**Kick-off: pneumatic linear drive with slide**

The national postal operator is re-equipping its parcel centres and will tender for the drives that shift parcels and trays between belts. We will bid with an air-driven linear drive whose slide carries the load and which reports its own position. Expect 1,000 a year.

**Duty.** Stroke 250 mm, with controlled stops anywhere in the middle 180 mm. At 6 bar about 260 N must be left at the slide. It carries 30 kg level, centred on the slide with its centre of gravity up to 50 mm above the face, or 10 kg upright. Speed rating is 5 m/s for light loads. The ends must catch 30 kg arriving at 0.8 m/s under full air. Plan on five million double strokes between overhauls.

**Fit.** The existing feet stand 450 mm apart over the drive's end faces and use M5 screws and 3 mm pins. Overall, with everything but cable and hoses, stay within 600 x 100 x 75 mm and 4.5 kg. Load plates use two 9 H7 centring holes 40 mm apart and M5 threads at 44 and 74 mm along by 32 mm across.

**Supply.** The centres have air at up to 8 bar, proportional valves and axis controllers. Ports are G1/8 for 8 mm tube. Some bays can only be reached from one end, so both hoses must be able to arrive there. The position signal is absolute from power-up, resolves 0.02 mm and goes out on CAN from 24 V, at no more than 2.4 W.

**Surroundings.** Indoors, paper dust, -10 to 60 °C. Electronics to IP65.

**Service.** Depots change wearing parts with hand tools, and change the position sensor without opening the air side.

We have machining, sheet metal and assembly in house, with regular suppliers for castings, forgings, profiles, mouldings, rubber, springs, electronics, surface treatment and catalogue parts.

## Design

**Getting the force out of a closed tube**

I start with the push. At 6 bar a 20 mm bore gives 314 mm² x 0.6 = 188 N, short of 260 N before any friction. A 25 mm bore gives 491 x 0.6 = 295 N. I estimate 36 N of friction from wear rings, seals and bands, which leaves about 260 N. At 8 bar the piston pushes 393 N, and I size the force path for that.

A rod cylinder is the simple choice. With 250 mm of stroke, some 70 mm of piston and caps, and the rod out by another 250 mm, it is 570 mm long before it has a slide, and the feet stand 450 mm apart. A closed tube with a magnetically coupled slide fits and has no slot to leak. But the coupling is a spring between the piston and a load that the controller must place, and it can let go under a shock. So I take a slotted barrel, with the piston joined to the slide through the slot.

The length closes: 250 stroke + 130 piston + two spigots of 8 + 2.5 clearance at each end = 401 mm of barrel. Two 24.5 mm caps bring it to 450.

Two polyurethane bands shut the slot. The inner one has a body 9 mm wide behind a 5 mm slot, so pressure wedges it home: 0.8 MPa x 9 mm over 4 mm of shoulder is 1.8 MPa. The outer band keeps dust out. Between the piston seals there is no pressure, and there acetal wedges part the bands so that the drive's blade can pass.

If the slot faced straight up, it would take the place of the guide rail, and the rail would have to go beside the barrel. I turn the slot to the front, 28° above level, and the rail lies on top. The height adds up to 43 to the rail seat, 14 for the ball blocks and 10.5 for the slide plate: 67.5 mm.

**One yoke, free to float**

If piston and slide were bolted together, bore and rail would fight over every hundredth of misalignment. So the yoke ends in a fork, which sits in a pocket of the slide's side body: 28 mm in 28.1 along the stroke, free across it. Its two legs stand on both sides of the cover band, so the blade is not twisted. The blade is 4.2 mm thick and 28 long. Its weakest section, at the wedges' key pockets, has a modulus of about 300 mm³; with 393 N at the fork's tip, 10.3 mm further out, it bends at about 13 MPa. That is low for 6061.

The load acts some 25 mm off the bore's axis. That makes 393 x 0.025 = 9.8 N m, which the wear rings take 101 mm apart, at about 97 N each. They are fully round acetal, 13 mm long, so the pressure on them is about 0.3 MPa.

**Stopping 30 kg in 15 mm**

The load rides on two bought ball blocks, 73 mm apart on one wide miniature rail. The worst case is the end of travel. A hydraulic absorber in each cap works over the last 15.3 mm. At 0.8 m/s it takes 9.9 J of motion and 393 N x 0.0153 m = 6 J of air thrust, 16 J against its rated 20.

The mean deceleration is 21 m/s², so 30 kg pushes with 630 N, 70 mm above the balls. That is 600 N on a block, plus 150 N of weight. The absorber sits 32 mm in front of the rail's middle, and its mean 1,040 N adds up to 460 N sideways. The sum is about 1.2 kN against a rating of 3.9 kN for each block.

Steel stop sleeves on the absorbers end the travel on steel covers, 2.5 mm before the piston meets a spigot. The slide plate is stainless, for threads and centring holes that are used again and again. Aluminium would save about 0.3 kg, 1 % of the full load, though a light, fast load would notice it.

**Reading the slide without touching it**

A potentiometer's wiper would wear over five million double strokes. A scale with its reading head on the slide needs a trailing cable at 5 m/s. I choose a magnetostrictive waveguide in its own housing along the barrel's front. A magnet on the slide passes above it, its holder 1.5 mm clear, and nothing electrical moves. The wave runs at about 2.9 km/s, so 0.02 mm is 7 ns, which the timer must resolve. The pickup lies 35 mm beyond the stroke, so the earliest signal comes 12 µs after the pulse.

**Making 1,000 a year**

Whatever has one section along its length becomes a profile: barrel, side body, yoke, encoder housing and its hooks. The barrel is extruded closed in 6063, then the slot is milled open, the bore sized and the piece hard anodised. This way the band chamber, the grooves and a 4.6 mm air passage under the bore come with the section. That passage lets both hoses arrive at the left cap.

The caps are milled from 6061, since ports, cross drillings, spigot and absorber thread meet there from several sides. Band clamps and side covers are laser cut; stop sleeves are turned from hexagon bar. Wedges, pressers and encoder covers are moulded. Guide, absorbers, piston seals, fittings and connectors are bought.

**Order of work**

The rail goes on first, then the blocks. The piston is built on the bench with the sealing band threaded through it, and slides in. The cover band is laid into the open fork, and the slide comes down over it. A clamp at each barrel end pins both bands in plain view before that end's cap goes on; at the second end they are drawn taut. The encoder is hung on three hooks last, with its cable fixed at one end. For an overhaul the caps come off, the bands are unpinned, eight screws free the slide, and the piston comes out with its seals.

**What holds and what doesn't**

- Stroke 250 mm between steel stops: met. The absorbers leave 219 mm free, so the 180 mm window is met.
- 260 N at 6 bar: to be tested, since it rests on my friction estimate.
- 30 kg level: met on guide load at the absorber's mean force; its peak is higher and to be tested. 10 kg upright: met on thrust, as 106 N with the moving parts against 260. Holding it without air is not met yet: there is no brake, so an upright load drops when the air is exhausted, and the machine must prop it. A prop comes too late if the air fails in mid-stroke: upright drives need a spring-applied, air-released clamp on the rail, whose room, trailing hose and grip have to be worked out. It must hold 106 + 393 = 499 N, since one hose may burst while the other chamber is full.
- 5 m/s: to be tested. The bare slide, about 0.85 kg, needs 85 N to get there in half the stroke, but air flow may limit it. With 30 kg at 6 bar the drive would reach about 1.5 m/s by mid-stroke, where it must start to brake; the throttles that guard the absorbers must hold it to about 0.9 m/s, which with 6 J of thrust makes 18.5 J. At 5 m/s the absorbers' 20 J leave room for only some 0.25 kg on the slide, so what the operator calls a light load has to be settled.
- 30 kg at 0.8 m/s: met, 16 J of 20. A whole stroke without control brings 260 x 0.25 = 65 J at 6 bar and (393 - 36) x 0.25 = 89 J at 8 bar, which the absorbers do not take. The controller must brake. A failure of the controller or its valve is not met yet: throttles in the ports must then keep the arrival within 20 J. Their bore has to be worked out for each load; they cost speed, make the control slower to answer and have to be tested with it.
- 450 mm over the end faces, load-plate pattern, G1/8 ports: met. Foot pattern: not shown yet. Each cap has three M5 threads and four 3 mm pin holes, but the brief does not place them, so I need the drawing of the existing feet.
- Envelope: met as drawn, 527 x 82.5 x 67.5 mm of 600 x 100 x 75. Mass: met as drawn, 3.8 kg of 4.5. The rail clamp and the throttles have still to find their place in both.
- Both hoses at one end: met, at the left cap only, which must lie toward the bay's open end. At the right cap the lower side port's fitting would stand 9 mm beyond the sensor's gland and at about its height, and a 5 mm cable cannot bend aside so sharply. The cable leaves at the right end and is turned back before the drive goes in: a loop of 30 mm radius takes 95 mm and the way along the drive 425 mm, which leaves nearly 1 m of its 1.5 m. The long passage will cost speed: at 5 m/s its air would run at about 150 m/s, so what is left with both hoses at one end has to be worked out.
- 0.02 mm, absolute, on CAN: to be tested. The fork's play of about 0.1 mm does not enter the reading, which is taken at the slide, but the controller will feel it on reversal.
- 24 V and 2.4 W: to be tested on the finished board.
- IP65 for the encoder: to be tested. Slot and guide are only covered against dust, not sealed.
- -10 to 60 °C: to be tested. The bands are stretched 0.7 % to stay taut when hot, and I estimate that the slot opens 0.12 to 0.17 mm at 8 bar.
- Five million double strokes: to be tested, with paper dust on slot and guide. They make 2,500 km, and the guide's fatigue life over that way has to be worked out from its load along the stroke.
- Wearing parts with hand tools: met for seals, bands, wear rings and absorbers; a worn rail also needs its glued cover strip peeled off and replaced. Sensor without opening the air side: met, but its three set screws face down, 5 mm above the base, so over a flat bed the drive must first be lifted.
- 1,000 a year: the processes suit it; not costed.

The model below still lacks the rail clamp and the port throttles. The throttles and the unconfirmed foot pattern hold up its release; the clamp does so only for upright drives.

design.py (build123d, millimetres) builds the pieces and their assembly, and ends with product, the parts list, where each made piece names the folder of its shop programs. Its other words: bodies: what moves as one, the first standing still; joins: how the copies of a body hold; joints: a tree, each at 0 in the pose drawn; flexible: thin and springy; stops: copies that meet at the end of a range; followers: pushed along until they touch; cables: drawn only; order: each copy with the way it comes from, and how far; show: about six seconds of the product at work; stands: false if it is held, hung or bolted down; mounted: what a wall, door or bench holds; bends: pressed aside as the other moves; in_place: wound, tied or threaded where it sits; carries: the load of its use; yearly: how many are made in a year; spec: the ratings, loads, sizes and flows of such a product; drives: what moves each axis; tools: tool points with their payload; tolerances: datums, sizes and fits that matter, by piece. Part 1 of 3:

FILE: design.py
"""Servo-pneumatic rodless linear drive: bore 25, stroke 250, ball guide, magnetostrictive encoder."""
from math import atan2, cos, degrees, radians, sin, tan

from build123d import *


# x runs along the barrel from its middle, y = 0 lies on the bore, z = 0 under the caps.
# Piston and bands are drawn in the slot's frame: x along the bore, t across the slot, n out through it.
STROKE = 250
SLIDE_AT = 21.5  # from mid-stroke
BORE, BORE_Z = 25, 24
SLOT_ANGLE = 28  # above level, toward the front
SIDES = (-1, 1)
DRAFT, REAMED_OFF = 1, 0.2

# Threads: major diameter, pitch, tap drill
M2, M2_5, M3, M4, M5, M6, M8 = (2, 0.4, 1.6), (2.5, 0.45, 2.05), (3, 0.5, 2.5), (4, 0.7, 3.3), (5, 0.8, 4.2), (6, 1, 5), (8, 1.25, 6.8)
M16X1 = (16, 1, 15)  # the shock absorbers' thread
G1_8 = (9.728, 0.907, 8.8)  # ISO 228-1

# End caps
CAP_T, CAP_H, CAP_BACK, CAP_FRONT, CAP_R = 24.5, 66, 28.5, -30.5, 1.5
BARREL_L = STROKE + 200 - 2 * CAP_T
CAP_X = BARREL_L / 2
ABSORBER_AT, CAP_BOSS_R, CAP_BOSS_BLEND = (-24, 55.5), 10.5, 5
CAP_SCREWS = [(12.6, 36), (12.6, 12), (-12.6, 12)]
CAP_SCREW_HOLE, CAP_SCREW_BORE, CAP_SCREW_SINK, CAP_SCREW_L = 5.5, 10, 5.5, 30
FOOT_THREADS, FOOT_THREAD_DEEP = [(22.7, 49.5), (20.2, 7.8), (-20.2, 7.8)], 9
FOOT_PINS, FOOT_PIN_D, FOOT_PIN_DEEP = [(25.7, 43.7), (25.7, 13), (14, 4.5), (-14, 4.5)], 3, 5
DIMPLE_AT, DIMPLE_D, DIMPLE_DEEP, DIMPLE_HOLE_DEEP = (0, 11.8), 8, 2.5, 5
FACE_BOSS_AT, FACE_BOSS_R, FACE_BOSS_HOLE, FACE_BOSS_DEEP = (0, 48), 4.3, 4.2, 8
RECESS_BOX, RECESS_DEEP = (-25.7, 15, 15, 60.5), 4  # y0, y1, z0, z1
WELL_BOX, WELL_DEEP = (-11, 15, 42.5, 60.5), 10
LAND_AT, LAND_R, SCREW_LAND_R = (1.5, 20), 21.8, 8
POCKET_R = 2.5  # pocket corners
INNER_POCKETS, INNER_POCKET_DEEP = [(-11, 26.5, 51.5, 63.5), (-28.8, -23.4, 32, 43), (-28.8, -23.4, 3, 14)], 3
FOOT_BOSS_R = 4.3  # round the upper foot's thread, in the inner pocket
CAP_DOWEL_AT = (18, 39.5)  # clocks the cap about its spigot
SPIGOT_D, SPIGOT_L, SPIGOT_LEAD = BORE - 0.06, 8, 0.8
GROOVE_D, GROOVE_W, GROOVE_AT = 22, 2.7, 2.3  # static groove for an O-ring 21 x 2
FACE_PORT = (0, 28)
SIDE_PORTS = {-1: [35.1, 17.4], 1: [25.3]}  # heights in the left and the right cap, beside which the encoder's cable leaves
PORT_X = CAP_T - 10.5  # from the inner face
PORT_SPOT_D, PORT_SPOT_DEEP, PORT_THREAD_DEEP, PORT_DRILL_DEEP = 16, 3.6, 7.4, 9  # thread and drilling
CROSS_D, CROSS_Z = 4.5, {-1: [33, 18.2], 1: [26]}  # from the side ports to the middle
RETURN_AT, RETURN_D = (0, 6.9), 4.6  # air passage from the left cap to the right chamber
RETURN_SEAL_D, RETURN_SEAL_DEEP = 8.2, 1.15  # for an O-ring 5 x 1.5
RISER_D, BALL_D, BALL_SEAT_D, BALL_Z = 4.8, 5, 4.97, 2.6  # drilled from below and shut by a ball
CLAMP_DEEP, CLAMP_SCREW_X, CLAMP_SCREW_Z = 7, 3.2, 20
CLAMP_T, CLAMP_N, CLAMP_SPAN, CLAMP_TOP, CLAMP_TOE = 4.76, (20.3, 23.3), 13.8, 10.2, 16.5  # thickness, bridge, gap and upper leg
CLAMP_Y, CLAMP_FOOT, CLAMP_SCREW_L = (-24.1, -20.1), 17.9, 6  # its lower leg, which the set screw locks
BAND_PIN_X, BAND_PIN_TIP = CAP_X + CLAMP_T / 2, BORE / 2 + 0.15  # the clamp's pin, through both bands

# Barrel
BARREL_W, BARREL_LOW, BARREL_TOP, FACE_N = 44, 2, 42, 20
DOVETAIL_W, DOVETAIL_H = 39, 2.5  # for profile mounts
RAIL_SEAT, SHOULDER_H = BARREL_TOP + 1, 1.5  # the pad under the rail and the shoulder behind it
GROOVE_Z, GROOVE_MOUTH, GROOVE_LIP, GROOVE_WIDE, GROOVE_DEEP = 15, 5.2, 1.5, 8.4, 5.6  # for slot nuts of size 5
SWITCH_GROOVES, SWITCH_MOUTH, SWITCH_LIP, SWITCH_WIDE, SWITCH_DEEP = (12, 32), 5.1, 1.2, 6.6, 4.6  # clear of the wall opposite the slot
SLOT_W, CATCH_W, SEAT_W = 5, 6, 9  # slot, the chamber in which both bands catch, and the sealing band's seat
SEAT_N, CATCH_N, BANDS_MEET, BED_N = 14.8, (15.6, 17.8), 16.7, 19
CATCH_RAMP, CATCH_R, SLOT_LEAD = 0.7, 0.5, 0.3  # the chamber's sloping ends let the bands go
BARREL_THREAD_DEEP, BORE_LEAD = 13, 0.6

# Bands: extruded straight. The piston bows each away from the slot by so much, between these distances from its middle
BAND_W, BAND_T, BAND_PLAY = 13, 1.5, 0.1
RIB_T, RIB_ROOTS, RIB_TIPS, BARB = 0.7, (SEAT_N + 0.1, 19.3), (BANDS_MEET - 0.2, BANDS_MEET + 0.2), 0.3  # of the sealing and the cover band
BAND_L, BAND_STRETCH = BARREL_L + 2 * (CLAMP_DEEP - 0.5), 1  # cut so much shorter: with the bow, 0.7 % of stretch keeps them taut at 60 C
BAND_N = BED_N + BAND_T
DIP, LIFT, BAND_RAMP, BAND_BEND_R = 7, 6.8, (17, 39.5), 30

# Wide miniature ball guide, size 12
RAIL_Y, RAIL_W, RAIL_H, RAIL_L = 8, 24, 8, BARREL_L - 1
RAIL_TOP = RAIL_SEAT + RAIL_H
RAIL_PITCH, RAIL_HOLE, RAIL_SINK_D, RAIL_SINK, RAIL_SCREW_L = 40, 4.5, 8, 4.5, 10  # for M4
RAIL_SCREWS = [RAIL_PITCH * (k - 4.5) for k in range(10)]
RAIL_SCREW_Y, RAIL_THREAD_DEEP, RAIL_DRILL_DEEP = RAIL_Y + 3.5, 7.6, 9  # behind the rail's middle, where the barrel is deep
STRIP_W, STRIP_T = 17, 0.3  # hides the screws, in a recess of the rail
BLOCK_W, BLOCK_H, BLOCK_GAP, BLOCK_L, BLOCK_STEEL_L, BLOCK_X, BLOCK_HOLES, BLOCK_THREAD_DEEP = 40, 14, 3, 44.5, 31, 36.5, (15, 28), 4
BLOCK_TOP, WIPER_L, WIPER_GAP = RAIL_SEAT + BLOCK_H, (BLOCK_L - BLOCK_STEEL_L) / 2, 2
WIPER_SCREWS, WIPER_SCREW_L, WIPER_SINK, WIPER_THREAD_DEEP = [(s * 15.5, BLOCK_H - 3.2) for s in SIDES], 8, 2.1, 4.5
GREASE_HOLE = (2, 3)  # in the middle of each wiper cap

# Slide
SLIDE_L, SLIDE_TOP, SLIDE_BACK, SLIDE_EDGE = 118.5, 67.5, 28.5, -16.5
RELIEF_Y, RELIEF_Z, RELIEF_R = -11.5, 62.5, 5  # at both ends, for the stop sleeves
LEDGE_Y, LEDGE_H, SLIDE_BEVEL = RAIL_Y - BLOCK_W / 2, 1.5, 0.4  # the ledge lies against the blocks' reference side
JOINT_Z, JOINT_SCREW_X, JOINT_DOWEL_X = (SLIDE_TOP + BLOCK_TOP) / 2, 9, 16  # between the plate and the side body
JOINT_HOLE, JOINT_BORE, JOINT_SINK, JOINT_SCREW_L, JOINT_THREAD_DEEP = 4.5, 7.5, 23, 30, 9.5  # for M4
JOINT_DOWEL, DOWEL_TIGHT, DOWEL_PLAY, DOWEL_SLOT = (4, 10), 0.02, 0.03, 5
SIDE_L, SIDE_FRONT, SIDE_TOP, SIDE_LOW, SIDE_R = 94, -36.5, 66.5, 26.5, 2.5
ROOF_N, CHANNEL_W, CHEEK_N = 29, 14.4, 21  # the channel for the lifted cover band
BLOCK_SCREWS = [(s * BLOCK_X + u * BLOCK_HOLES[0] / 2, RAIL_Y + v * BLOCK_HOLES[1] / 2) for s in SIDES for u in SIDES for v in SIDES]
BLOCK_SCREW_HOLE, BLOCK_SCREW_BORE, BLOCK_SCREW_SINK, BLOCK_SCREW_L = 3.4, 6.4, 3.5, 10
LOAD_THREADS = [(s * pitch / 2, RAIL_Y + v * 32 / 2) for pitch in (44, 74) for s in SIDES for v in SIDES]
CENTRING_HOLES, CENTRING_D, CENTRING_DEEP = [(s * 40 / 2, RAIL_Y) for s in SIDES], 9, 2.1  # H7, for centring sleeves
POCKET_FRONT, POCKET_TOP, POCKET_CORNER, FORK_PLAY = -33.5, 49.5, 5, 0.1  # the coats take 0.035 of the play
COVER_T, COVER_GAP, COVER_LIP, COVER_BEVEL, COVER_SINK, COVER_SINK_D, COVER_HOLE = 4.76, 0.25, 0.6, 0.6, 1.9, 6.2, 3.3
UPPER_SCREW, PRESSER_SCREW_N, COVER_SCREW_L, COVER_THREAD_DEEP = (-21.5, 62), 35.8, 12, 10.2
PRESSER_T, PRESSER_R, PRESSER_W, PRESSER_PLAY = 3, 2.9, 13.4, 0.15
PRESSER_BEAM, PRESSER_GAP, PRESSER_PRELOAD = 1.6, 1.2, 0.5  # a spring of about 6 N/mm
HOLDER_W, HOLDER_OUT, HOLDER_LOW, HOLDER_TOP, HOLDER_R, HOLDER_TAB, HOLDER_WALL = 11, 9, 26.5, 46, 3, 49.5, 1.5
HOLDER_SCREW_Z, HOLDER_PEG_Z, HOLDER_PEG_D, PILOT_D, TAPPING_HOLE = 36.5, 46.5, 3, 2.3, 3.2
HOLDER_HOLES = [(HOLDER_SCREW_Z, TAPPING_HOLE), (HOLDER_PEG_Z, HOLDER_PEG_D + 0.1)]
MAGNET_SIZE = (7, 6, 5)

# Piston
YOKE_L, YOKE_R, YOKE_W, YOKE_LOW, BLADE_L, BLADE_T, BLADE_ROOT = 82, 11.9, 21, -11.2, 28, 4.2, (4.3, 13.6)
WINDOW_W, WINDOW_N = 10, (4.2, 10)
RAMP_T, RAMP_LOW, RAMP_SLOT_W, CROSS_PIN_AT, CROSS_PIN_D, CROSS_PIN_L = 3.2, -7, 3.9, (36, -3), 4, 20
FORK_W, FORK_GAP, FORK_N, FORK_TOP, FORK_LEAD = 20, 14, (20.6, 23.2), 27, 0.8
KEY_AT, KEY_D, KEY_NECK, KEY_FLOOR = (10.8, 16.7), 4, 2.6, 0.4
WEDGE_T, WEDGE_TIP, WEDGE_RIM = 4.7, 38, 3
FLANGE_X, FLANGE_T, FLANGE_R = YOKE_L / 2, 3, 12.2
HUB_R, HUB_BORE_R, HUB_END, HUB_LEAD = 10, 6.6, 65, 0.8
SEAL_ROOT_R, SEAL_L, SEAL_GROOVE_L = 8.5, 5.5, 6  # for a pneumatic piston seal 25 x 17 x 5.5
RING_L, RING_R, RING_PLAY, RING_LEAD, RING_GROOVE = 13, 12.44, 0.04, (0.3, 0.8), (2, 0.4)
RING_X = FLANGE_X + FLANGE_T
SEAL_X = RING_X + RING_L
SWITCH_MAGNET = (12, 6, 3)  # magnetised along the bore: 4 mT in the upper groove, 7 in the lower

# Shock absorbers; distances inward from the cap's inner face
STOP_X = CAP_X - STROKE / 2 - SIDE_L / 2 - COVER_T
ABSORBER_OUT, ABSORBER_NOSE, ABSORBER_TAIL, ABSORBER_TAIL_D, ABSORBER_FLATS = 38.5, 12.5, 13, 14, (14.5, 10)
BUFFER_X, BUFFER_D, BUFFER_L, ROD_D = 39, 12, 10.5, 5
NUT_AF, NUT_T = 19, 5
HEX_AF, SLEEVE_HEX_L, SLEEVE_THREAD_L, SLEEVE_CORE_L, SLEEVE_D, SLEEVE_BORE = 19.05, 8, 10, 13, 18, 13
PLUG_L, PLUG_HEAD_D, PLUG_HEAD_T, PLUG_RING = 6, 14, 2.2, (10, 13.5, 1)
FITTING_D, FITTING_H, FITTING_KEY, FITTING_THREAD_L, TUBE_D, COLLAR_D, COLLAR_H = 13.8, 16.5, 6, 6, 8, 15, 19

# Encoder
ENCODER_X = (-156, 119, 178.5)  # blind end, seam, cable end
ENCODER_BACK, ENCODER_EDGE, ENCODER_FRONT, ENCODER_H, ENCODER_WALL = -BARREL_W / 2, -52, -54, 20, 2
ENCODER_LOW, ENCODER_TOP = GROOVE_Z - ENCODER_H / 2, GROOVE_Z + ENCODER_H / 2
SCORE_Y, SCORE_DEEP = -38, 0.3  # the line along the housing's top
LID_T, GASKET_T, GASKET_GAP, LID_HOLE, LID_SCREW_L, LID_THREAD_DEEP, LID_PILOT_L = 3, 1, 0.8, 2.8, 10, 7.5, 2.5
LID_X = (ENCODER_X[0] - GASKET_GAP, ENCODER_X[2] + GASKET_GAP)
LID_SCREWS = [(y, GROOVE_Z + s * 7.2) for y in (-27, -49) for s in SIDES]
ROOM_Y, SCREW_BOSS_R, DOWEL = (-51, -28.3), 2.8, (2, 10)
SEAM_HOLES = {-1: [DOWEL[0] - DOWEL_TIGHT] * 2, 1: [DOWEL[0] + 0.05, DOWEL[0] + 0.3]}  # tight in the profile, free in the head
HOOK_X, HOOK_L, HOOK_T, HOOK_H, HOOK_RISE, HOOK_SCREW_Y = (-120, 80, 165), 16, 3, 8.4, 1, -24.5
HOOK_HOLE, HOOK_SINK_D, HOOK_THREAD_DEEP = 3.2, 6.8, 6.5
SLOT_NUT = (11.5, 8, 3.7, 4.8, 0.8)  # length, width, thickness, width and height of its rib
GUIDE_AT, GUIDE_D, GUIDE_X = (-40, 20.4), 0.5, (-153.8, 166.5)  # waveguide
SHEATH_D, SHEATH_BORE, SHEATH_X, CHANNEL_D, CHANNEL_MOUTH = 4, 2, (-152, 155.5), 4.4, 3
DAMPER_D, DAMPER_BORE, DAMPER_L = SHEATH_BORE + 0.2, GUIDE_D - 0.1, 12  # ends 15 beyond the stroke
BOARD_X, BOARD_W, BOARD_T, BOARD_Z = (62, 176.5), 24.4, 1.6, 10.6
BOARD_Y, BOARD_TOP = sum(ROOM_Y) / 2, BOARD_Z + BOARD_T
BOARD_AIR = 0.5  # between the board's underside and the housing's screw bosses
BRACKET_SCREW, LUG_SCREW = (152.5, -33.5), (173.2, -33.4)  # both come from under the board
BOARD_SCREW, BOARD_SCREW_HOLE, BOARD_PILOT_D, BOSS_W, BOSS_H = (2.2, 6.5), 2.4, 1.8, 4.8, 5.6
NULL_ZONE = 35  # from the end of the stroke to the pickup
COIL_X = STROKE / 2 + NULL_ZONE
SADDLE_X, SADDLE_W, ANCHOR_X, BIAS_Y = (COIL_X - 13, COIL_X - 5), 2.4, COIL_X + 6, -34.8
BRACKET_T, BRACKET_H, BRACKET_Y = 1.4, 4.2, (-44, -30.5)
COIL_D, COIL_BORE, COIL_H, BIAS_MAGNET, TAPE, ANCHOR_D = 5, 2, 3, (3, 2), (1.2, 0.05), 1
SHIELD_T, SHIELD_R, SHIELD_L, SHIELD_H, SHIELD_HOLE = 0.3, 0.5, 8.4, 5, 2.4
SHIELD_Y = (BRACKET_Y[0] - 0.6, BRACKET_Y[1] + 0.6)
EARTH_AT, EARTH_SPRING = (131, -42.5), (4, 1.5, 6, 0.15)  # length, width, free height and strip
SOCKET_X, SOCKET_Y, SOCKET_PITCH, COIL_PADS, RETURN_PAD = 142.6, -45.4, 1.25, [(146.2, -34.8), (146.2, -37.4)], (172.4, -37.6)
SOCKET_SIZE, SOCKET_MOUTH, CORE_PLUG_SIZE, CORE_Z = (4.05, 10.75, 4.25), SOCKET_X + 2.45, (5.7, 7.5, 2.7), 2
LAMP_X, LAMP_Z, LAMP_D, LAMP_Y = (132.5, 137.5), 15.5, 2.5, -48.5
GLAND_AT, GLAND_BOSS_D, GLAND_BOSS_H, GLAND_D, GLAND_L, CABLE_D = (-45, GROOVE_Z), 11.4, 2, 11, 13.5, 5
CABLE_PLUG_X, CABLE_PLUG_D, CABLE_PLUG_L = 350, 13, 38  # the cable is 1.5 m long

UP, DOWN = (Align.CENTER, Align.CENTER, Align.MIN), (Align.CENTER, Align.CENTER, Align.MAX)
SLOT_COS, SLOT_SIN = cos(radians(SLOT_ANGLE)), sin(radians(SLOT_ANGLE))


def slot(t, n):
    """y and z of a point of the slot's frame."""
    return t * SLOT_SIN - n * SLOT_COS, BORE_Z + t * SLOT_COS + n * SLOT_SIN


def slope_at_y(n, y):
    return slot((y + n * SLOT_COS) / SLOT_SIN, n)


def slope_at_z(n, z):
    return slot((z - BORE_Z - n * SLOT_SIN) / SLOT_COS, n)


LOWER_SCREW = slot(0, PRESSER_SCREW_N)
SLOT_VIEW = Location((0, BORE_Z), 90 - SLOT_ANGLE)  # places a sketch in t and n on a section in y and z


def outline(points):
    """A face through (u, v) corners; a third number rounds that corner."""
    with BuildSketch() as sketch:
        with BuildLine():
            Polyline(*[p[:2] for p in points], close=True)
        make_face()
        for u, v, *radius in points:
            if radius:
                fillet(sketch.vertices().sort_by_distance((u, v, 0))[0], radius[0])
    face = sketch.face()
    return face if face.normal_at().Z > 0 else -face


def box(u0, u1, v0, v1, *radius):
    return outline([(u0, v0, *radius), (u1, v0, *radius), (u1, v1, *radius), (u0, v1, *radius)])


def both_halves(half):
    """A symmetric outline from its half at u > 0, listed upward."""
    return outline(half + [(-u, *rest) for u, *rest in reversed(half)])


def eased(face, radius):
    """A pocket's outline as far as a cutter of that radius reaches."""
    return offset(offset(face, -radius, mode=Mode.PRIVATE), radius, mode=Mode.PRIVATE)


def core(face, deep, radius, taper=0):
    """A mould's core from z = 0 upward, rounded at its tip and, if it is drafted, along its corners."""
    with BuildPart() as steel:
        extrude(face, deep, taper=taper)
        fillet([edge for edges in steel.edges().group_by(Axis.Z)[1 if taper else -1:] for edge in edges], radius)
    return steel.part


def drilled(d, deep, point=140):
    """A drill's cut from z = 0 downward, with its point."""
    tip = d / 2 / tan(radians(point / 2))
    return Solid.revolve(Plane.XZ * outline([(0, 0), (d / 2, 0), (d / 2, -deep), (0, -deep - tip)]), 360, Axis.Z)


def drill_depth(thread, deep):
    return deep + 3 * thread[1]


def tapped(thread, deep, drill_deep=None, point=140):
    """A blind tapped hole from z = 0 downward."""
    return drilled(thread[2], drill_deep or drill_depth(thread, deep), point) + Solid.make_cylinder(thread[0] / 2, deep, Plane.XY.offset(-deep))


def reamed(d, deep):
    """A blind reamed hole from z = 0 downward; its drill runs 1 mm further."""
    return drilled(round(d - REAMED_OFF, 1), deep + 1, 118) + Solid.make_cylinder(d / 2, deep, Plane.XY.offset(-deep))


def facing(point, way):
    """The place whose z axis points that way."""
    return Location(Plane(origin=point, x_dir=(0, 1, 0) if way[0] else (1, 0, 0), z_dir=way))


# ---------------------------------------------------------------- barrel and caps

def barrel_section(slotted=True, bore=BORE):
    half, low = BARREL_W / 2, BARREL_LOW + DOVETAIL_H
    foot, waist, rail_front, rail_back = DOVETAIL_W / 2, DOVETAIL_W / 2 - 1.4, RAIL_Y - RAIL_W / 2, RAIL_Y + RAIL_W / 2
    throat, (near, far) = SLOT_W / 2, CATCH_N
    with BuildSketch() as section:
        add(outline([(foot, BARREL_LOW, 0.4), (waist, low, 0.4), (half, low, 1), (half, RAIL_SEAT + SHOULDER_H, 0.5),
                     (rail_back, RAIL_SEAT + SHOULDER_H), (rail_back, RAIL_SEAT), (rail_front, RAIL_SEAT), (rail_front - 1, BARREL_TOP),
                     (*slope_at_z(FACE_N, BARREL_TOP), 3.5), (*slope_at_y(FACE_N, -half), 2),
                     (-half, low, 1), (-waist, low, 0.4), (-foot, BARREL_LOW, 0.4)]))
        add(box(-half - 1, -half + GROOVE_LIP, GROOVE_Z - GROOVE_MOUTH / 2, GROOVE_Z + GROOVE_MOUTH / 2), mode=Mode.SUBTRACT)
        add(box(-half + GROOVE_LIP, -half + GROOVE_DEEP, GROOVE_Z - GROOVE_WIDE / 2, GROOVE_Z + GROOVE_WIDE / 2, 0.4), mode=Mode.SUBTRACT)
        for z in SWITCH_GROOVES:
            add(box(half - SWITCH_DEEP / 2, half + 1, z - SWITCH_MOUTH / 2, z + SWITCH_MOUTH / 2), mode=Mode.SUBTRACT)
            add(box(half - SWITCH_DEEP, half - SWITCH_LIP, z - SWITCH_WIDE / 2, z + SWITCH_WIDE / 2, 1), mode=Mode.SUBTRACT)
        with Locations(*CAP_SCREWS[1:]):  # the upper screw's hole is drilled: the rail's screws need the metal there
            Circle(M5[2] / 2, mode=Mode.SUBTRACT)
        with Locations(RETURN_AT):
            Circle(RETURN_D / 2, mode=Mode.SUBTRACT)
        with Locations(SLOT_VIEW):
            Circle(bore / 2, mode=Mode.SUBTRACT)
            add(both_halves([(SEAT_W / 2, 0), (SEAT_W / 2, seat_edge()), (throat, SEAT_N, CATCH_R), (throat, near, CATCH_R),
                             (CATCH_W / 2, near + CATCH_RAMP, CATCH_R), (CATCH_W / 2, far - CATCH_RAMP, CATCH_R),
                             (SLOT_W - CATCH_W / 2, far + CATCH_RAMP)]), mode=Mode.SUBTRACT)
            if slotted:
                bed = BAND_W / 2 + 2 * BAND_PLAY
                add(both_halves([(throat, BANDS_MEET), (throat, BED_N - SLOT_LEAD), (throat + SLOT_LEAD, BED_N), (bed, BED_N), (bed, FACE_N + 1)]),
                    mode=Mode.SUBTRACT)
    return section.face()


def seat_edge():
    """n where the sealing band's seat leaves the bore."""
    return (BORE**2 - SEAT_W**2) ** 0.5 / 2


def make_barrel():
    with BuildPart() as barrel:
        extrude(Plane.YZ * barrel_section(), CAP_X, both=True)
        with Locations(*[(x, RAIL_SCREW_Y, RAIL_SEAT) for x in RAIL_SCREWS]):
            add(tapped(M4, RAIL_THREAD_DEEP, RAIL_DRILL_DEEP), mode=Mode.SUBTRACT)
        for side in SIDES:
            with Locations(*[facing((side * CAP_X, *at), (side, 0, 0)) for at in CAP_SCREWS]):
                add(tapped(M5, BARREL_THREAD_DEEP, point=118), mode=Mode.SUBTRACT)
            with Locations(facing((side * CAP_X, *CAP_DOWEL_AT), (side, 0, 0))):
                add(drilled(JOINT_DOWEL[0] - DOWEL_TIGHT, JOINT_DOWEL[1] / 2 + 0.5, 118), mode=Mode.SUBTRACT)
            with Locations(facing((side * CAP_X, 0, BORE_Z), (side, 0, 0))):
                Cone(BORE / 2 - 1, BORE / 2 + BORE_LEAD, 1 + BORE_LEAD, align=DOWN, mode=Mode.SUBTRACT)
    return barrel.part


def cap_outline():
    with BuildSketch() as face:
        add(outline([(CAP_BACK, 0, CAP_R), (CAP_BACK, CAP_H, CAP_R), (ABSORBER_AT[0], CAP_H), (CAP_FRONT, ABSORBER_AT[1]), (CAP_FRONT, 0, CAP_R)]))
        with Locations(ABSORBER_AT):
            Circle(CAP_BOSS_R)
        fillet(face.vertices().sort_by_distance((CAP_FRONT, ABSORBER_AT[1] - CAP_BOSS_R, 0))[0], CAP_BOSS_BLEND)
    return face.face()


def cap_recess(limits):
    """The pocket in a cap's outer face, round the lands of the bore, the upper screw and the absorber."""
    with BuildSketch() as recess:
        add(box(*limits))
        for at, radius in ((LAND_AT, LAND_R), (CAP_SCREWS[0], SCREW_LAND_R), (FACE_BOSS_AT, FACE_BOSS_R), (ABSORBER_AT, CAP_BOSS_R + 1)):
            with Locations(at):
                Circle(radius, mode=Mode.SUBTRACT)
        add(box(FACE_BOSS_AT[0] - 3, FACE_BOSS_AT[0] + 3, LAND_AT[1], FACE_BOSS_AT[1]), mode=Mode.SUBTRACT)
    return eased(recess.faces().sort_by(SortBy.AREA)[-1], POCKET_R).face()


def inner_pocket(limits):
    """A pocket in a cap's inner face."""
    with BuildSketch() as pocket:
        add(box(*limits))
        with Locations(FOOT_THREADS[0]):
            Circle(FOOT_BOSS_R, mode=Mode.SUBTRACT)
    return eased(pocket.face(), POCKET_R).face()


def dowel_slot(at, angle=0):
    """The seat of a dowel that only clocks a piece: close across, free along."""
    with BuildSketch() as seat:
        with Locations(at):
            SlotOverall(DOWEL_SLOT, JOINT_DOWEL[0] + DOWEL_PLAY, rotation=angle)
    return seat.face()


def cap_dowel_slot():
    return dowel_slot(CAP_DOWEL_AT, degrees(atan2(CAP_DOWEL_AT[1] - BORE_Z, CAP_DOWEL_AT[0])))


def clamp_pocket():
    """Takes the ends of both bands and their clamp; its inner wall carries on the spigot."""
    outer, inner, top = CLAMP_N[1] + 0.3, CLAMP_Y[1], CLAMP_TOP + POCKET_R
    leg, foot = inner - 2 * POCKET_R - 0.4, CLAMP_FOOT - POCKET_R
    with BuildSketch() as pocket:
        add(outline([slot(top, outer), slope_at_y(outer, leg), (leg, foot), (inner, foot),
                     (inner, CLAMP_SCREW_Z + 1), slot(-7.5, 9), slot(7.5, 9), slot(top, 16)]))
        with Locations((0, BORE_Z)):
            Circle(SPIGOT_D / 2, mode=Mode.SUBTRACT)
    return eased(pocket.face(), POCKET_R).face()


def riser_top(side):
    return CROSS_Z[side][-1] + 1


def cap(side):
    """The inner face lies on x = 0, the body toward side."""
    out, inward, front = (side, 0, 0), (-side, 0, 0), (0, -1, 0)
    face, x = side * CAP_T, side * PORT_X
    with BuildPart() as body:
        extrude(Plane.YZ * cap_outline(), CAP_T, dir=out)
        extrude(Plane.YZ * clamp_pocket(), CLAMP_DEEP, dir=out, mode=Mode.SUBTRACT)
        for limits in INNER_POCKETS:
            extrude(Plane.YZ * inner_pocket(limits), INNER_POCKET_DEEP, dir=out, mode=Mode.SUBTRACT)
        extrude(Plane.YZ * cap_dowel_slot(), JOINT_DOWEL[1] / 2 + 0.5, dir=out, mode=Mode.SUBTRACT)
        for limits, deep in ((RECESS_BOX, RECESS_DEEP), (WELL_BOX, WELL_DEEP)):
            extrude(Plane.YZ.offset(face) * cap_recess(limits), deep, dir=inward, mode=Mode.SUBTRACT)
        # Spigot with its O-ring groove
        r, root = SPIGOT_D / 2, GROOVE_D / 2
        profile = outline([(0, 0), (r, 0), (r, GROOVE_AT), (root, GROOVE_AT), (root, GROOVE_AT + GROOVE_W), (r, GROOVE_AT + GROOVE_W),
                           (r, SPIGOT_L - SPIGOT_LEAD), (r - SPIGOT_LEAD, SPIGOT_L), (0, SPIGOT_L)])
        revolve(facing((0, 0, BORE_Z), inward) * (Plane.XZ * profile), Axis((0, 0, BORE_Z), inward))
        # Holes in the outer face
        with Locations(*[facing((face, *at), out) for at in CAP_SCREWS]):
            Cylinder(CAP_SCREW_HOLE / 2, CAP_T, align=DOWN, mode=Mode.SUBTRACT)
            Cylinder(CAP_SCREW_BORE / 2, CAP_SCREW_SINK, align=DOWN, mode=Mode.SUBTRACT)
        with Locations(facing((face, *ABSORBER_AT), out)):
            Cylinder(M16X1[0] / 2, CAP_T, align=DOWN, mode=Mode.SUBTRACT)
        with Locations(facing((face, *FACE_PORT), out)):
            add(tapped(G1_8, PORT_THREAD_DEEP, CAP_T + SPIGOT_L), mode=Mode.SUBTRACT)
        with Locations(*[facing((face, *at), out) for at in FOOT_THREADS]):
            add(tapped(M5, FOOT_THREAD_DEEP), mode=Mode.SUBTRACT)
        with Locations(*[facing((face, *at), out) for at in FOOT_PINS]):
            add(drilled(FOOT_PIN_D, FOOT_PIN_DEEP), mode=Mode.SUBTRACT)
        with Locations(facing((face, *FACE_BOSS_AT), out)):
            add(drilled(FACE_BOSS_HOLE, FACE_BOSS_DEEP), mode=Mode.SUBTRACT)
        with Locations(facing((face, *DIMPLE_AT), out)):
            Cylinder(DIMPLE_D / 2, DIMPLE_DEEP, align=DOWN, mode=Mode.SUBTRACT)
            add(drilled(FACE_BOSS_HOLE, DIMPLE_HOLE_DEEP), mode=Mode.SUBTRACT)
        # Side ports, their drillings, and the clamp's screw
        for port, cross in zip(SIDE_PORTS[side], CROSS_Z[side]):
            with Locations(facing((x, CAP_FRONT, port), front)):
                Cylinder(PORT_SPOT_D / 2, PORT_SPOT_DEEP, align=DOWN, mode=Mode.SUBTRACT)
                add(tapped(G1_8, PORT_SPOT_DEEP + PORT_THREAD_DEEP, PORT_SPOT_DEEP + PORT_DRILL_DEEP, 179), mode=Mode.SUBTRACT)
            with Locations(facing((x, CAP_FRONT, cross), front)):
                add(drilled(CROSS_D, -CAP_FRONT), mode=Mode.SUBTRACT)
        with Locations(facing((side * CLAMP_SCREW_X, CAP_FRONT, CLAMP_SCREW_Z), front)):
            Cylinder(M4[0] / 2, CLAMP_Y[0] - CAP_FRONT, align=DOWN, mode=Mode.SUBTRACT)
        # Return passage
        with Locations(facing((0, *RETURN_AT), inward)):
            Cylinder(RETURN_SEAL_D / 2, RETURN_SEAL_DEEP, align=DOWN, mode=Mode.SUBTRACT)
            add(drilled(CROSS_D, PORT_X), mode=Mode.SUBTRACT)
        with Locations(facing((x, RETURN_AT[0], 0), (0, 0, -1))):
            add(drilled(RISER_D, riser_top(side), 118), mode=Mode.SUBTRACT)
            Cylinder(BALL_SEAT_D / 2, BALL_D - 1, align=DOWN, mode=Mode.SUBTRACT)
    return body.part


def make_end_cap_left():
    return cap(-1)


def make_end_cap_right():
    return cap(1)


def clamp_outline():
    (front, back), (under, over), gap = CLAMP_Y, CLAMP_N, CLAMP_SPAN / 2
    knee = slot(-gap, -(back + gap * SLOT_SIN) / SLOT_COS)
    return outline([(*slot(CLAMP_TOP, CLAMP_TOE), 1), (*slot(CLAMP_TOP, over), 1), (*slope_at_y(over, front), 3), (front, CLAMP_FOOT, 0.5),
                    (back, CLAMP_FOOT, 0.5), knee, (*slot(-gap, under), 0.3), (*slot(gap, under), 0.3), (*slot(gap, CLAMP_TOE), 1)])


def make_band_clamp():
    """Straddles the bands, with its pin through both. Their tension holds its legs on the barrel's end, so they are taut before the cap goes on."""
    with BuildPart() as clamp:
        extrude(Plane.YZ * clamp_outline(), CLAMP_T / 2, both=True)
        with Locations(facing((0, *slot(0, CLAMP_N[1])), (0, -SLOT_COS, SLOT_SIN))):
            Cylinder((DOWEL[0] - DOWEL_TIGHT) / 2, CLAMP_N[1] - CLAMP_N[0], align=DOWN, mode=Mode.SUBTRACT)
    return clamp.part


# ---------------------------------------------------------------- bands

def catch_rib(catch, way, tip, root):
    """One of a band's two ribs, from its neck over its barb to the groove between them. It bends inward by 0.23 to pass the slot;
    the barb lies on the chamber's slope, which draws the band home over the last 0.4."""
    neck, slope = SLOT_W / 2 - BAND_PLAY, way * CATCH_RAMP / (CATCH_W / 2 - SLOT_W / 2)
    return [(neck, catch - slope * BAND_PLAY), (SLOT_W / 2 + BARB, catch + slope * BARB, 0.25), (neck - 0.05, tip),
            (neck - RIB_T, tip), (neck - RIB_T, root, 0.6)]


def sealing_band_section():
    """Its underside completes the bore, and pressure wedges its solid body in the seat; the ribs hold it up while there is none."""
    with BuildSketch() as section:
        add(both_halves([(SEAT_W / 2, BORE / 4), (SEAT_W / 2, seat_edge()), (SLOT_W / 2, SEAT_N), (SLOT_W / 2 - BAND_PLAY, RIB_ROOTS[0]),
                         *catch_rib(CATCH_N[0], 1, RIB_TIPS[0], RIB_ROOTS[0])]))
        Circle(BORE / 2, mode=Mode.SUBTRACT)
    return section.face()


def cover_band_section():
    return both_halves([(BAND_W / 2, BAND_N, 0.5), (BAND_W / 2, BED_N), (SLOT_W / 2 - BAND_PLAY, BED_N),
                        *catch_rib(CATCH_N[1], -1, RIB_TIPS[1], RIB_ROOTS[1])])


def band_path(n, shift):
    """The line of a band at n, which the piston parts from the slot by shift."""
    near, far = BAND_RAMP
    points = [(-BAND_L / 2, n), (SLIDE_AT - far, n), (SLIDE_AT - near, n + shift), (SLIDE_AT + near, n + shift), (SLIDE_AT + far, n), (BAND_L / 2, n)]
    with BuildLine(Plane.XZ) as path:
        FilletPolyline(*points, radius=BAND_BEND_R)
    return path.wire()


def band(section, path):
    with BuildPart() as strip:
        sweep(Plane.YZ.offset(-BAND_L / 2) * section, path)
        with Locations(*[(side * BAND_PIN_X, 0, 0) for side in SIDES]):
            Cylinder(DOWEL[0] / 2, BAND_N + 1, align=UP, mode=Mode.SUBTRACT)
    return strip.part


def make_sealing_band():
    return band(sealing_band_section(), band_path(SEAT_N, -DIP))


def make_cover_band():
    return band(cover_band_section(), band_path(BED_N, LIFT))


# ---------------------------------------------------------------- piston

def yoke_section():
    blade, half, gap, (under, over) = BLADE_T / 2, FORK_W / 2, FORK_GAP / 2, FORK_N
    with BuildSketch() as section:
        Circle(YOKE_R)
        add(box(-YOKE_W / 2, YOKE_W / 2, YOKE_LOW, YOKE_R), mode=Mode.INTERSECT)
        add(both_halves([(BLADE_ROOT[0], 0), (BLADE_ROOT[0], (YOKE_R**2 - BLADE_ROOT[0]**2) ** 0.5 - 0.1), (blade, BLADE_ROOT[1], 2),
                         (blade, under, 1), (half - 2, under, 0.5), (half, under + 2 / tan(radians(SLOT_ANGLE)), 0.5),
                         (half, FORK_TOP, 0.4), (gap, FORK_TOP, 0.4), (gap, over, 1)]))
        add(both_halves([(WINDOW_W / 2, WINDOW_N[0], 0.5), (WINDOW_W / 2, WINDOW_N[0] + 2.5, 1), (CATCH_W / 2, WINDOW_N[1], 1)]),
            mode=Mode.SUBTRACT)
        add(box(-RAMP_SLOT_W / 2, RAMP_SLOT_W / 2, RAMP_LOW - 0.3, WINDOW_N[0] + 1, 0.4), mode=Mode.SUBTRACT)
    return section.face()


def key_outline(side, play, end):
    """The round key by which a band wedge hangs in the blade."""
    x, n = KEY_AT
    with BuildSketch() as key:
        with Locations((side * x, n)):
            Circle(KEY_D / 2 - play)
        add(box(side * x, side * end, n - KEY_NECK / 2 + play, n + KEY_NECK / 2 - play))
    return key.face()


def magnet_pocket():
    length, wide, _ = SWITCH_MAGNET
    with BuildSketch() as pocket:
        SlotCenterToCenter(length + 0.2, wide + 0.2)
    return pocket.face()


def make_yoke():
    """The piston's backbone, its blade and its fork, in one piece. The fork's legs drive the side body on both sides of the cover band,
    so the blade isn't twisted; they are close in its pocket along the stroke, and float both ways across it."""
    with BuildPart() as yoke:
        extrude(Plane.YZ * yoke_section(), YOKE_L / 2, both=True)
        for side in SIDES:
            end = side * BLADE_L / 2
            extrude(Plane.XZ * outline([(end, WINDOW_N[0]), (side * YOKE_L, WINDOW_N[0]), (side * YOKE_L, FORK_TOP + 1),
                                        (end - side * (FORK_LEAD + 1), FORK_TOP + 1), (end, FORK_TOP - FORK_LEAD)]), YOKE_W, both=True, mode=Mode.SUBTRACT)
            # The keys' pockets open to opposite sides: each wedge keeps the blade off one wall of the slot
            extrude(Plane.XZ.offset(-side * KEY_FLOOR) * key_outline(side, 0, BLADE_L), BLADE_T, dir=(0, -side, 0), mode=Mode.SUBTRACT)
            with Locations(facing((side * CROSS_PIN_AT[0], 0, CROSS_PIN_AT[1]), (0, 1, 0))):
                Cylinder(CROSS_PIN_D / 2, YOKE_W, mode=Mode.SUBTRACT)
        extrude(Plane.XY.offset(YOKE_LOW) * magnet_pocket(), SWITCH_MAGNET[2], mode=Mode.SUBTRACT)
    return yoke.part


def make_band_wedge():
    """Parts the two bands ahead of the blade, and stands proud of the yoke all round: only acetal rubs on the bands and in the slot.
    Drawn flat: x along the bore, y out through the slot."""
    root, knee, high, low = BLADE_L / 2 + 0.1, BAND_RAMP[0] - 0.6, RIB_TIPS[1] + LIFT - 0.05, RIB_TIPS[0] - DIP + 0.05
    corners = [(root, low), (knee, low, 14), (WEDGE_TIP, BANDS_MEET - 0.6, 0.4), (WEDGE_TIP, BANDS_MEET + 0.6, 0.4), (knee, high, 14), (root, high)]
    window = outline([(root + WEDGE_RIM, low + WEDGE_RIM, 1), (WEDGE_TIP - 8, BANDS_MEET, 1), (root + WEDGE_RIM, high - WEDGE_RIM, 1)])
    with BuildPart() as wedge:
        extrude(outline(corners), WEDGE_T / 2, both=True)
        extrude(window, WEDGE_T, both=True, mode=Mode.SUBTRACT)
        extrude(Plane.XY.offset(-KEY_FLOOR) * key_outline(1, 0.08, root + 1), WEDGE_T / 2 + KEY_FLOOR)
    return wedge.part


def rib(x0, x1, first, last):
    """A drafted rib along x between two rectangles (t0, t1, n0, n1)."""
    return Solid.make_loft([(Plane.YZ.offset(x) * box(*limits)).outer_wire() for x, limits in ((x0, first), (x1, last))], ruled=True)


def make_piston_end(moulded=False):
    """A flange that bears on the yoke's end, and a hollow hub. Its rib is pinned in the yoke's slot, and is the sealing band's ramp."""
    tip, half, bottom = BLADE_L / 2, RAMP_T / 2, BORE / 2 - DIP
    grow = (FLANGE_X - tip) * tan(radians(0.55))
    ramp = outline([(tip, RAMP_LOW + grow), (FLANGE_X, RAMP_LOW), (FLANGE_X, FLANGE_R - 0.15), (BAND_RAMP[1] - 2, FLANGE_R - 0.7),
                    (BAND_RAMP[0], bottom - 0.1), (tip, bottom - 0.4)])
    if moulded:
        hub = [(RING_X, HUB_R + 0.42), (HUB_END, HUB_R + 0.2)]
    else:
        hub = [(RING_X, HUB_R), (SEAL_X, HUB_R), (SEAL_X, SEAL_ROOT_R), (SEAL_X + SEAL_GROOVE_L, SEAL_ROOT_R),
               (SEAL_X + SEAL_GROOVE_L, HUB_R), (HUB_END - HUB_LEAD, HUB_R), (HUB_END, HUB_R - HUB_LEAD)]
    with BuildPart() as end:
        add(rib(tip, FLANGE_X, (-half, half, -BORE, BORE), (-half - grow, half + grow, -BORE, BORE)))
        extrude(Plane.XZ * ramp, RAMP_T, both=True, mode=Mode.INTERSECT)
        revolve(outline([(FLANGE_X, 0), (FLANGE_X, FLANGE_R), (RING_X, FLANGE_R), *hub, (HUB_END, HUB_BORE_R + 0.25),
                         (RING_X, HUB_BORE_R), (RING_X, 0)]), Axis.X)
        if not moulded:
            with Locations(facing((CROSS_PIN_AT[0], 0, CROSS_PIN_AT[1]), (0, 1, 0))):
                Cylinder(CROSS_PIN_D / 2 + 0.05, 2 * RAMP_T, mode=Mode.SUBTRACT)
    return end.part


def make_wear_ring():
    """Along z. It is fully round, and so presses the sealing band home ahead of the seal; its groove holds grease."""
    bore, (drop, lead), (wide, deep) = HUB_R + RING_PLAY / 2, RING_LEAD, RING_GROOVE
    with BuildPart() as ring:
        revolve(Plane.XZ * outline([(bore, 0), (RING_R - drop, 0), (RING_R, lead), (RING_R, RING_L - lead), (RING_R - drop, RING_L), (bore, RING_L)]), Axis.Z)
        revolve(Plane.XZ * box(RING_R - deep, BORE, (RING_L - wide) / 2, (RING_L + wide) / 2), Axis.Z, mode=Mode.SUBTRACT)
    return ring.part


def make_piston_seal():
    """A U-cup; both lips stand into what they seal on."""
    root, bore = SEAL_ROOT_R, BORE / 2
    with BuildPart() as seal:
        revolve(Plane.XZ * outline([(root + 0.1, 0), (bore - 0.3, 0), (bore + 0.3, SEAL_L - 0.6), (bore - 0.1, SEAL_L), (bore - 0.7, SEAL_L),
                                    (bore - 1.5, 2.2), (root + 1.4, 2.2), (root + 0.7, SEAL_L), (root - 0.2, SEAL_L)]), Axis.Z)
    return seal.part


# ---------------------------------------------------------------- guide and slide

def rail_section(play=0.0):
    half, waist = RAIL_W / 2 + play, RAIL_W / 2 - 1.2 + play
    return both_halves([(half, 0), (half, 3.5), (waist, 4.5), (waist, 5.5), (half, 6.5), (half, RAIL_H + play, 0.9)])


def make_guide_rail():
    with BuildPart() as rail:
        extrude(Plane.YZ * rail_section(), RAIL_L / 2, both=True)
        with Locations((0, 0, RAIL_H)):
            Box(RAIL_L, STRIP_W + 0.6, STRIP_T, align=DOWN, mode=Mode.SUBTRACT)
            with Locations(*[(x, RAIL_SCREW_Y - RAIL_Y) for x in RAIL_SCREWS]):
                CounterBoreHole(RAIL_HOLE / 2, RAIL_SINK_D / 2, RAIL_SINK)
    return rail.part


def make_rail_strip():
    with BuildPart() as strip:
        Box(RAIL_L, STRIP_W, STRIP_T, align=UP)
    return strip.part


def make_ball_block():
    with BuildPart() as block:
        extrude(Plane.YZ * box(-BLOCK_W / 2, BLOCK_W / 2, BLOCK_GAP, BLOCK_H), BLOCK_STEEL_L / 2, both=True)
        extrude(Plane.YZ * rail_section(0.05), BLOCK_L, both=True, mode=Mode.SUBTRACT)
        with Locations((0, 0, BLOCK_H)):
            with GridLocations(*BLOCK_HOLES, 2, 2):
                Cylinder(M3[0] / 2, BLOCK_THREAD_DEEP, align=DOWN, mode=Mode.SUBTRACT)
        with Locations(*[facing((s * BLOCK_STEEL_L / 2, *at), (s, 0, 0)) for s in SIDES for at in WIPER_SCREWS]):
            Cylinder(M2[0] / 2, WIPER_THREAD_DEEP, align=DOWN, mode=Mode.SUBTRACT)
    return block.part


def make_block_wiper():
    """The block's end cap; the balls' U-turns and the wiper's lip are left undrawn."""
    with BuildPart() as wiper:
        extrude(Plane.YZ * both_halves([(BLOCK_W / 2 - 0.2, WIPER_GAP, 2), (BLOCK_W / 2 - 0.2, BLOCK_H - 0.2, 0.5)]), WIPER_L)
        extrude(Plane.YZ * rail_section(0.05), WIPER_L, mode=Mode.SUBTRACT)
        with Locations(*[facing((WIPER_L, *at), (1, 0, 0)) for at in WIPER_SCREWS]):
            CounterBoreHole(M2[0] / 2 + 0.1, M2[0], WIPER_SINK)
        with Locations(facing((WIPER_L, 0, WIPER_SCREWS[0][1]), (1, 0, 0))):
            Cylinder(GREASE_HOLE[0] / 2, GREASE_HOLE[1], align=DOWN, mode=Mode.SUBTRACT)
    return wiper.part


def slide_relief(side):
    return box(side * (SIDE_L / 2 - RELIEF_R), side * (SLIDE_L / 2 + 3 * RELIEF_R), SLIDE_EDGE - 2 * RELIEF_R, RELIEF_Y, RELIEF_R)


def make_slide():
    """The steel plate on the ball blocks, which carries the load."""
    with BuildPart() as slide:
        extrude(Plane.XY.offset(BLOCK_TOP) * box(-SLIDE_L / 2, SLIDE_L / 2, SLIDE_EDGE, SLIDE_BACK), SLIDE_TOP - BLOCK_TOP)
        chamfer(slide.faces().sort_by(Axis.Z)[-1].edges(), SLIDE_BEVEL)
        extrude(Plane.XY.offset(BLOCK_TOP) * box(-SLIDE_L / 2, SLIDE_L / 2, SLIDE_EDGE, LEDGE_Y), -LEDGE_H)
        for side in SIDES:
            extrude(slide_relief(side), RELIEF_Z, dir=(0, 0, 1), mode=Mode.SUBTRACT)
            with Locations(facing((side * JOINT_SCREW_X, SLIDE_BACK, JOINT_Z), (0, 1, 0))):
                CounterBoreHole(JOINT_HOLE / 2, JOINT_BORE / 2, JOINT_SINK)
            with Locations(facing((side * JOINT_DOWEL_X, SLIDE_EDGE, JOINT_Z), (0, -1, 0))):
                add(reamed(JOINT_DOWEL[0] - DOWEL_TIGHT, JOINT_DOWEL[1] / 2), mode=Mode.SUBTRACT)
        with Locations(*[(*at, SLIDE_TOP) for at in BLOCK_SCREWS]):
            CounterBoreHole(BLOCK_SCREW_HOLE / 2, BLOCK_SCREW_BORE / 2, BLOCK_SCREW_SINK)
        with Locations(*[(*at, SLIDE_TOP) for at in LOAD_THREADS]):
            Hole(M5[0] / 2)
        with Locations(*[(*at, SLIDE_TOP) for at in CENTRING_HOLES]):
            CounterBoreHole(M6[0] / 2, CENTRING_D / 2, CENTRING_DEEP)
    return slide.part

def side_body_section(stock=0.0):
    back, half = SLIDE_EDGE + stock, CHANNEL_W / 2
    tip = slot(half, (half * SLOT_SIN - SLIDE_EDGE - 0.3) / SLOT_COS + 1)
    return outline([(back, SIDE_TOP), (SIDE_FRONT, SIDE_TOP, SIDE_R), (SIDE_FRONT, SIDE_LOW, SIDE_R), slope_at_z(CHEEK_N, SIDE_LOW),
                    (*slot(-half, CHEEK_N), 0.4), (*slot(-half, ROOF_N), 1), (*slot(half, ROOF_N), 1), tip, (back, tip[1])])


def fork_pocket(open_to):
    half = (BLADE_L + FORK_PLAY) / 2
    return outline([(-half, open_to), (-half, POCKET_FRONT, POCKET_CORNER), (half, POCKET_FRONT, POCKET_CORNER), (half, open_to)])


def presser_seat():
    """The recess for a band presser's stem, in y and z."""
    with BuildSketch() as seat:
        with Locations(SLOT_VIEW):
            with Locations((0, (PRESSER_SCREW_N + ROOF_N - 2) / 2)):
                SlotCenterToCenter(PRESSER_SCREW_N - ROOF_N + 2, 2 * (PRESSER_R + PRESSER_PLAY), rotation=90)
    return seat.face()


def make_side_body():
    """Reaches down from the slide round the cover band, and takes the yoke's fork in its pocket."""
    seat_deep = JOINT_DOWEL[1] / 2 + 0.5
    with BuildPart() as body:
        extrude(Plane.YZ * side_body_section(), SIDE_L / 2, both=True)
        extrude(fork_pocket(SLIDE_EDGE), POCKET_TOP, mode=Mode.SUBTRACT)
        for side in SIDES:
            with Locations(*[facing((side * SIDE_L / 2, *at), (side, 0, 0)) for at in (UPPER_SCREW, LOWER_SCREW)]):
                add(tapped(M3, COVER_THREAD_DEEP, point=118), mode=Mode.SUBTRACT)
            extrude(Plane.YZ.offset(side * SIDE_L / 2) * presser_seat(), PRESSER_T + PRESSER_PLAY, dir=(-side, 0, 0), mode=Mode.SUBTRACT)
            with Locations(facing((side * JOINT_SCREW_X, SLIDE_EDGE, JOINT_Z), (0, 1, 0))):
                add(tapped(M4, JOINT_THREAD_DEEP), mode=Mode.SUBTRACT)
        with Locations(facing((-JOINT_DOWEL_X, SLIDE_EDGE, JOINT_Z), (0, 1, 0))):
            add(reamed(JOINT_DOWEL[0] + DOWEL_PLAY, seat_deep), mode=Mode.SUBTRACT)
        extrude(Plane.XZ.offset(-SLIDE_EDGE) * dowel_slot((JOINT_DOWEL_X, JOINT_Z)), seat_deep, mode=Mode.SUBTRACT)
        for z, d in HOLDER_HOLES:
            with Locations(facing((0, SIDE_FRONT, z), (0, -1, 0))):
                Cylinder(d / 2, POCKET_FRONT - SIDE_FRONT, align=DOWN, mode=Mode.SUBTRACT)
    return body.part


def cover_outline():
    edge, lip = SLIDE_EDGE - COVER_GAP, BAND_N + COVER_LIP
    return outline([(edge, SIDE_TOP, 1.2), (SIDE_FRONT, SIDE_TOP, SIDE_R), (SIDE_FRONT, SIDE_LOW, SIDE_R),
                    (*slope_at_z(lip, SIDE_LOW), 1.2), (*slope_at_y(lip, edge), 1.2)])


def side_cover(side):
    """A solid steel plate on the side body's end, which the absorber's buffer and the stop sleeve strike. Its back lies on x = 0."""
    with BuildPart() as cover:
        extrude(Plane.YZ * cover_outline(), COVER_T, dir=(side, 0, 0))
        chamfer(cover.faces().sort_by(Axis.X)[-1 if side > 0 else 0].edges(), COVER_BEVEL)
        with Locations(*[facing((side * COVER_T, *at), (side, 0, 0)) for at in (UPPER_SCREW, LOWER_SCREW)]):
            CounterBoreHole(COVER_HOLE / 2, COVER_SINK_D / 2, COVER_SINK)
    return cover.part


def make_side_cover_left():
    return side_cover(-1)


def make_side_cover_right():
    return side_cover(1)


def make_band_presser():
    """Lays the cover band back: a pad on a folded spring, drawn free. It lies behind the side cover (x < 0), with its eye on the lower screw."""
    half, pad, fold = PRESSER_W / 2, BAND_N - PRESSER_PRELOAD, PRESSER_BEAM + PRESSER_GAP
    top = pad + 2 * fold + PRESSER_BEAM
    with BuildSketch() as face:
        add(outline([(-half, pad, 0.5), (half, pad, 0.5), (half, top, 2), (PRESSER_R, top, 0.5), (PRESSER_R, PRESSER_SCREW_N),
                     (-PRESSER_R, PRESSER_SCREW_N), (-PRESSER_R, top - PRESSER_BEAM - PRESSER_GAP / 2), (-half, top - PRESSER_BEAM - PRESSER_GAP / 2)]))
        for k, way in enumerate((1, -1)):
            with Locations((way * (PRESSER_BEAM + 1), pad + PRESSER_BEAM + PRESSER_GAP / 2 + k * fold)):
                SlotOverall(PRESSER_W + 2, PRESSER_GAP, mode=Mode.SUBTRACT)
        with Locations((0, PRESSER_SCREW_N)):
            Circle(PRESSER_R)
            Circle(COVER_HOLE / 2, mode=Mode.SUBTRACT)
    with BuildPart() as presser:
        extrude(Plane.YZ * face.face(), PRESSER_T, dir=(-1, 0, 0))
        extrude(Plane.XZ * outline([(-PRESSER_T, pad), (-PRESSER_T / 2, pad), (-PRESSER_T, pad + PRESSER_PRELOAD)]), half, both=True, mode=Mode.SUBTRACT)
    return presser.part


def holder_body():
    """The magnet holder before it is cored out. Its back lies on z = 0; y is the height on the drive."""
    half, lean = HOLDER_W / 2, HOLDER_OUT * tan(radians(DRAFT))
    with BuildPart() as body:
        extrude(box(-half, half, HOLDER_LOW, HOLDER_TOP), HOLDER_OUT, taper=DRAFT)
        fillet(body.edges().filter_by(Axis.Y).group_by(Axis.Z)[-1], HOLDER_R)
        extrude(box(-half + lean, half - lean, HOLDER_TOP - 1, HOLDER_TAB), 1.2)
    return body.part


def make_magnet_holder():
    half, low = HOLDER_W / 2 - HOLDER_WALL - 0.3, HOLDER_LOW + HOLDER_WALL
    with BuildPart() as holder:
        add(holder_body())
        add(core(box(-half, half, low, low + MAGNET_SIZE[2] + 0.4), MAGNET_SIZE[1] + 0.5, 0.3, DRAFT), mode=Mode.SUBTRACT)
        add(core(box(-half, half, HOLDER_SCREW_Z + 2.6, HOLDER_TOP - HOLDER_WALL - 0.3), HOLDER_OUT - 2.2, 0.8, DRAFT), mode=Mode.SUBTRACT)
        with Locations((0, HOLDER_SCREW_Z)):
            Cylinder(PILOT_D / 2, HOLDER_OUT - 2.2, align=UP, mode=Mode.SUBTRACT)
        with Locations((0, HOLDER_PEG_Z)):
            Cylinder(HOLDER_PEG_D / 2, 2, align=DOWN)
    return holder.part


# ---------------------------------------------------------------- stops

def hexagon_ring(across, length):
    """Hexagon bar with its corners turned off at both ends and an M16 x 1 thread through."""
    corner = across / 2 / cos(radians(30))
    with BuildPart() as ring:
        with BuildSketch():
            RegularPolygon(corner, 6)
        extrude(amount=length)
        revolve(Plane.XZ * outline([(M16X1[0] / 2, 0), (across / 2, 0), (corner + 0.2, 1), (corner + 0.2, length - 1),
                                    (across / 2, length), (M16X1[0] / 2, length)]), Axis.Z, mode=Mode.INTERSECT)
    return ring.part


def make_lock_nut():
    return hexagon_ring(NUT_AF, NUT_T)


def make_stop_sleeve():
    length, bore, r = STOP_X - NUT_T, M16X1[0] / 2, SLEEVE_D / 2
    with BuildPart() as sleeve:
        add(hexagon_ring(HEX_AF, SLEEVE_HEX_L))
        revolve(Plane.XZ * outline([(bore, SLEEVE_HEX_L), (r, SLEEVE_HEX_L), (r, length - 0.3), (r - 0.3, length), (SLEEVE_BORE / 2, length),
                                    (SLEEVE_BORE / 2, SLEEVE_CORE_L), (M16X1[2] / 2, SLEEVE_CORE_L), (M16X1[2] / 2, SLEEVE_THREAD_L), (bore, SLEEVE_THREAD_L)]), Axis.Z)
    return sleeve.part


def make_absorber_body():
    """z points toward the slide, from the cap's inner face."""
    end, r, tail = -CAP_T - ABSORBER_OUT, M16X1[0] / 2, ABSORBER_TAIL_D / 2
    across, length = ABSORBER_FLATS
    with BuildPart() as body:
        revolve(Plane.XZ * outline([(0, end), (tail - 0.6, end), (tail, end + 0.6), (tail, end + ABSORBER_TAIL), (r, end + ABSORBER_TAIL + 0.6),
                                    (r, ABSORBER_NOSE - 0.6), (r - 0.6, ABSORBER_NOSE), (0, ABSORBER_NOSE)]), Axis.Z)
        with Locations((0, 0, ABSORBER_NOSE)):
            Cylinder(ROD_D / 2 + 0.05, 30, align=DOWN, mode=Mode.SUBTRACT)
        with Locations((0, 0, end + ABSORBER_TAIL)):
            with GridLocations(1, across + 4, 1, 2):
                Box(2 * r, 4, length, align=UP, mode=Mode.SUBTRACT)
    return body.part


def make_absorber_rod():
    with BuildPart() as rod:
        with Locations((0, 0, BUFFER_X - 4)):
            Cylinder(ROD_D / 2, BUFFER_X - 4 - ABSORBER_NOSE + 13, align=DOWN)
    return rod.part


def make_absorber_buffer():
    with BuildPart() as buffer:
        with Locations((0, 0, BUFFER_X - BUFFER_L)):
            Cylinder(BUFFER_D / 2, BUFFER_L, align=UP)
            fillet(buffer.edges().filter_by(GeomType.CIRCLE), 0.8)
            Cylinder(ROD_D / 2, BUFFER_L - 4, align=UP, mode=Mode.SUBTRACT)
    return buffer.part


# ---------------------------------------------------------------- encoder

def encoder_outline():
    with BuildSketch() as face:
        with BuildLine():
            Polyline((ENCODER_EDGE, ENCODER_LOW), (ENCODER_BACK, ENCODER_LOW), (ENCODER_BACK, ENCODER_TOP), (ENCODER_EDGE, ENCODER_TOP))
            ThreePointArc((ENCODER_EDGE, ENCODER_TOP), (ENCODER_FRONT, GROOVE_Z), (ENCODER_EDGE, ENCODER_LOW))
        make_face()
        fillet(face.vertices().group_by(Axis.X)[-1], 1.5)
        fillet(face.vertices().group_by(Axis.X)[0], 2)
    return face.face()


def hook_section(play=0.0, drop=0.0):
    """The bracket on which the encoder hangs: the slope of its lip draws the housing against the barrel."""
    tip, top = ENCODER_BACK - HOOK_T, GROOVE_Z + HOOK_H / 2
    return outline([(ENCODER_BACK, top - HOOK_H - drop), (ENCODER_BACK, top), (tip + 0.4 + HOOK_RISE, top), (tip + 0.4, top + HOOK_RISE),
                    (tip - play, top + HOOK_RISE), (tip - play, top - HOOK_H - drop)])
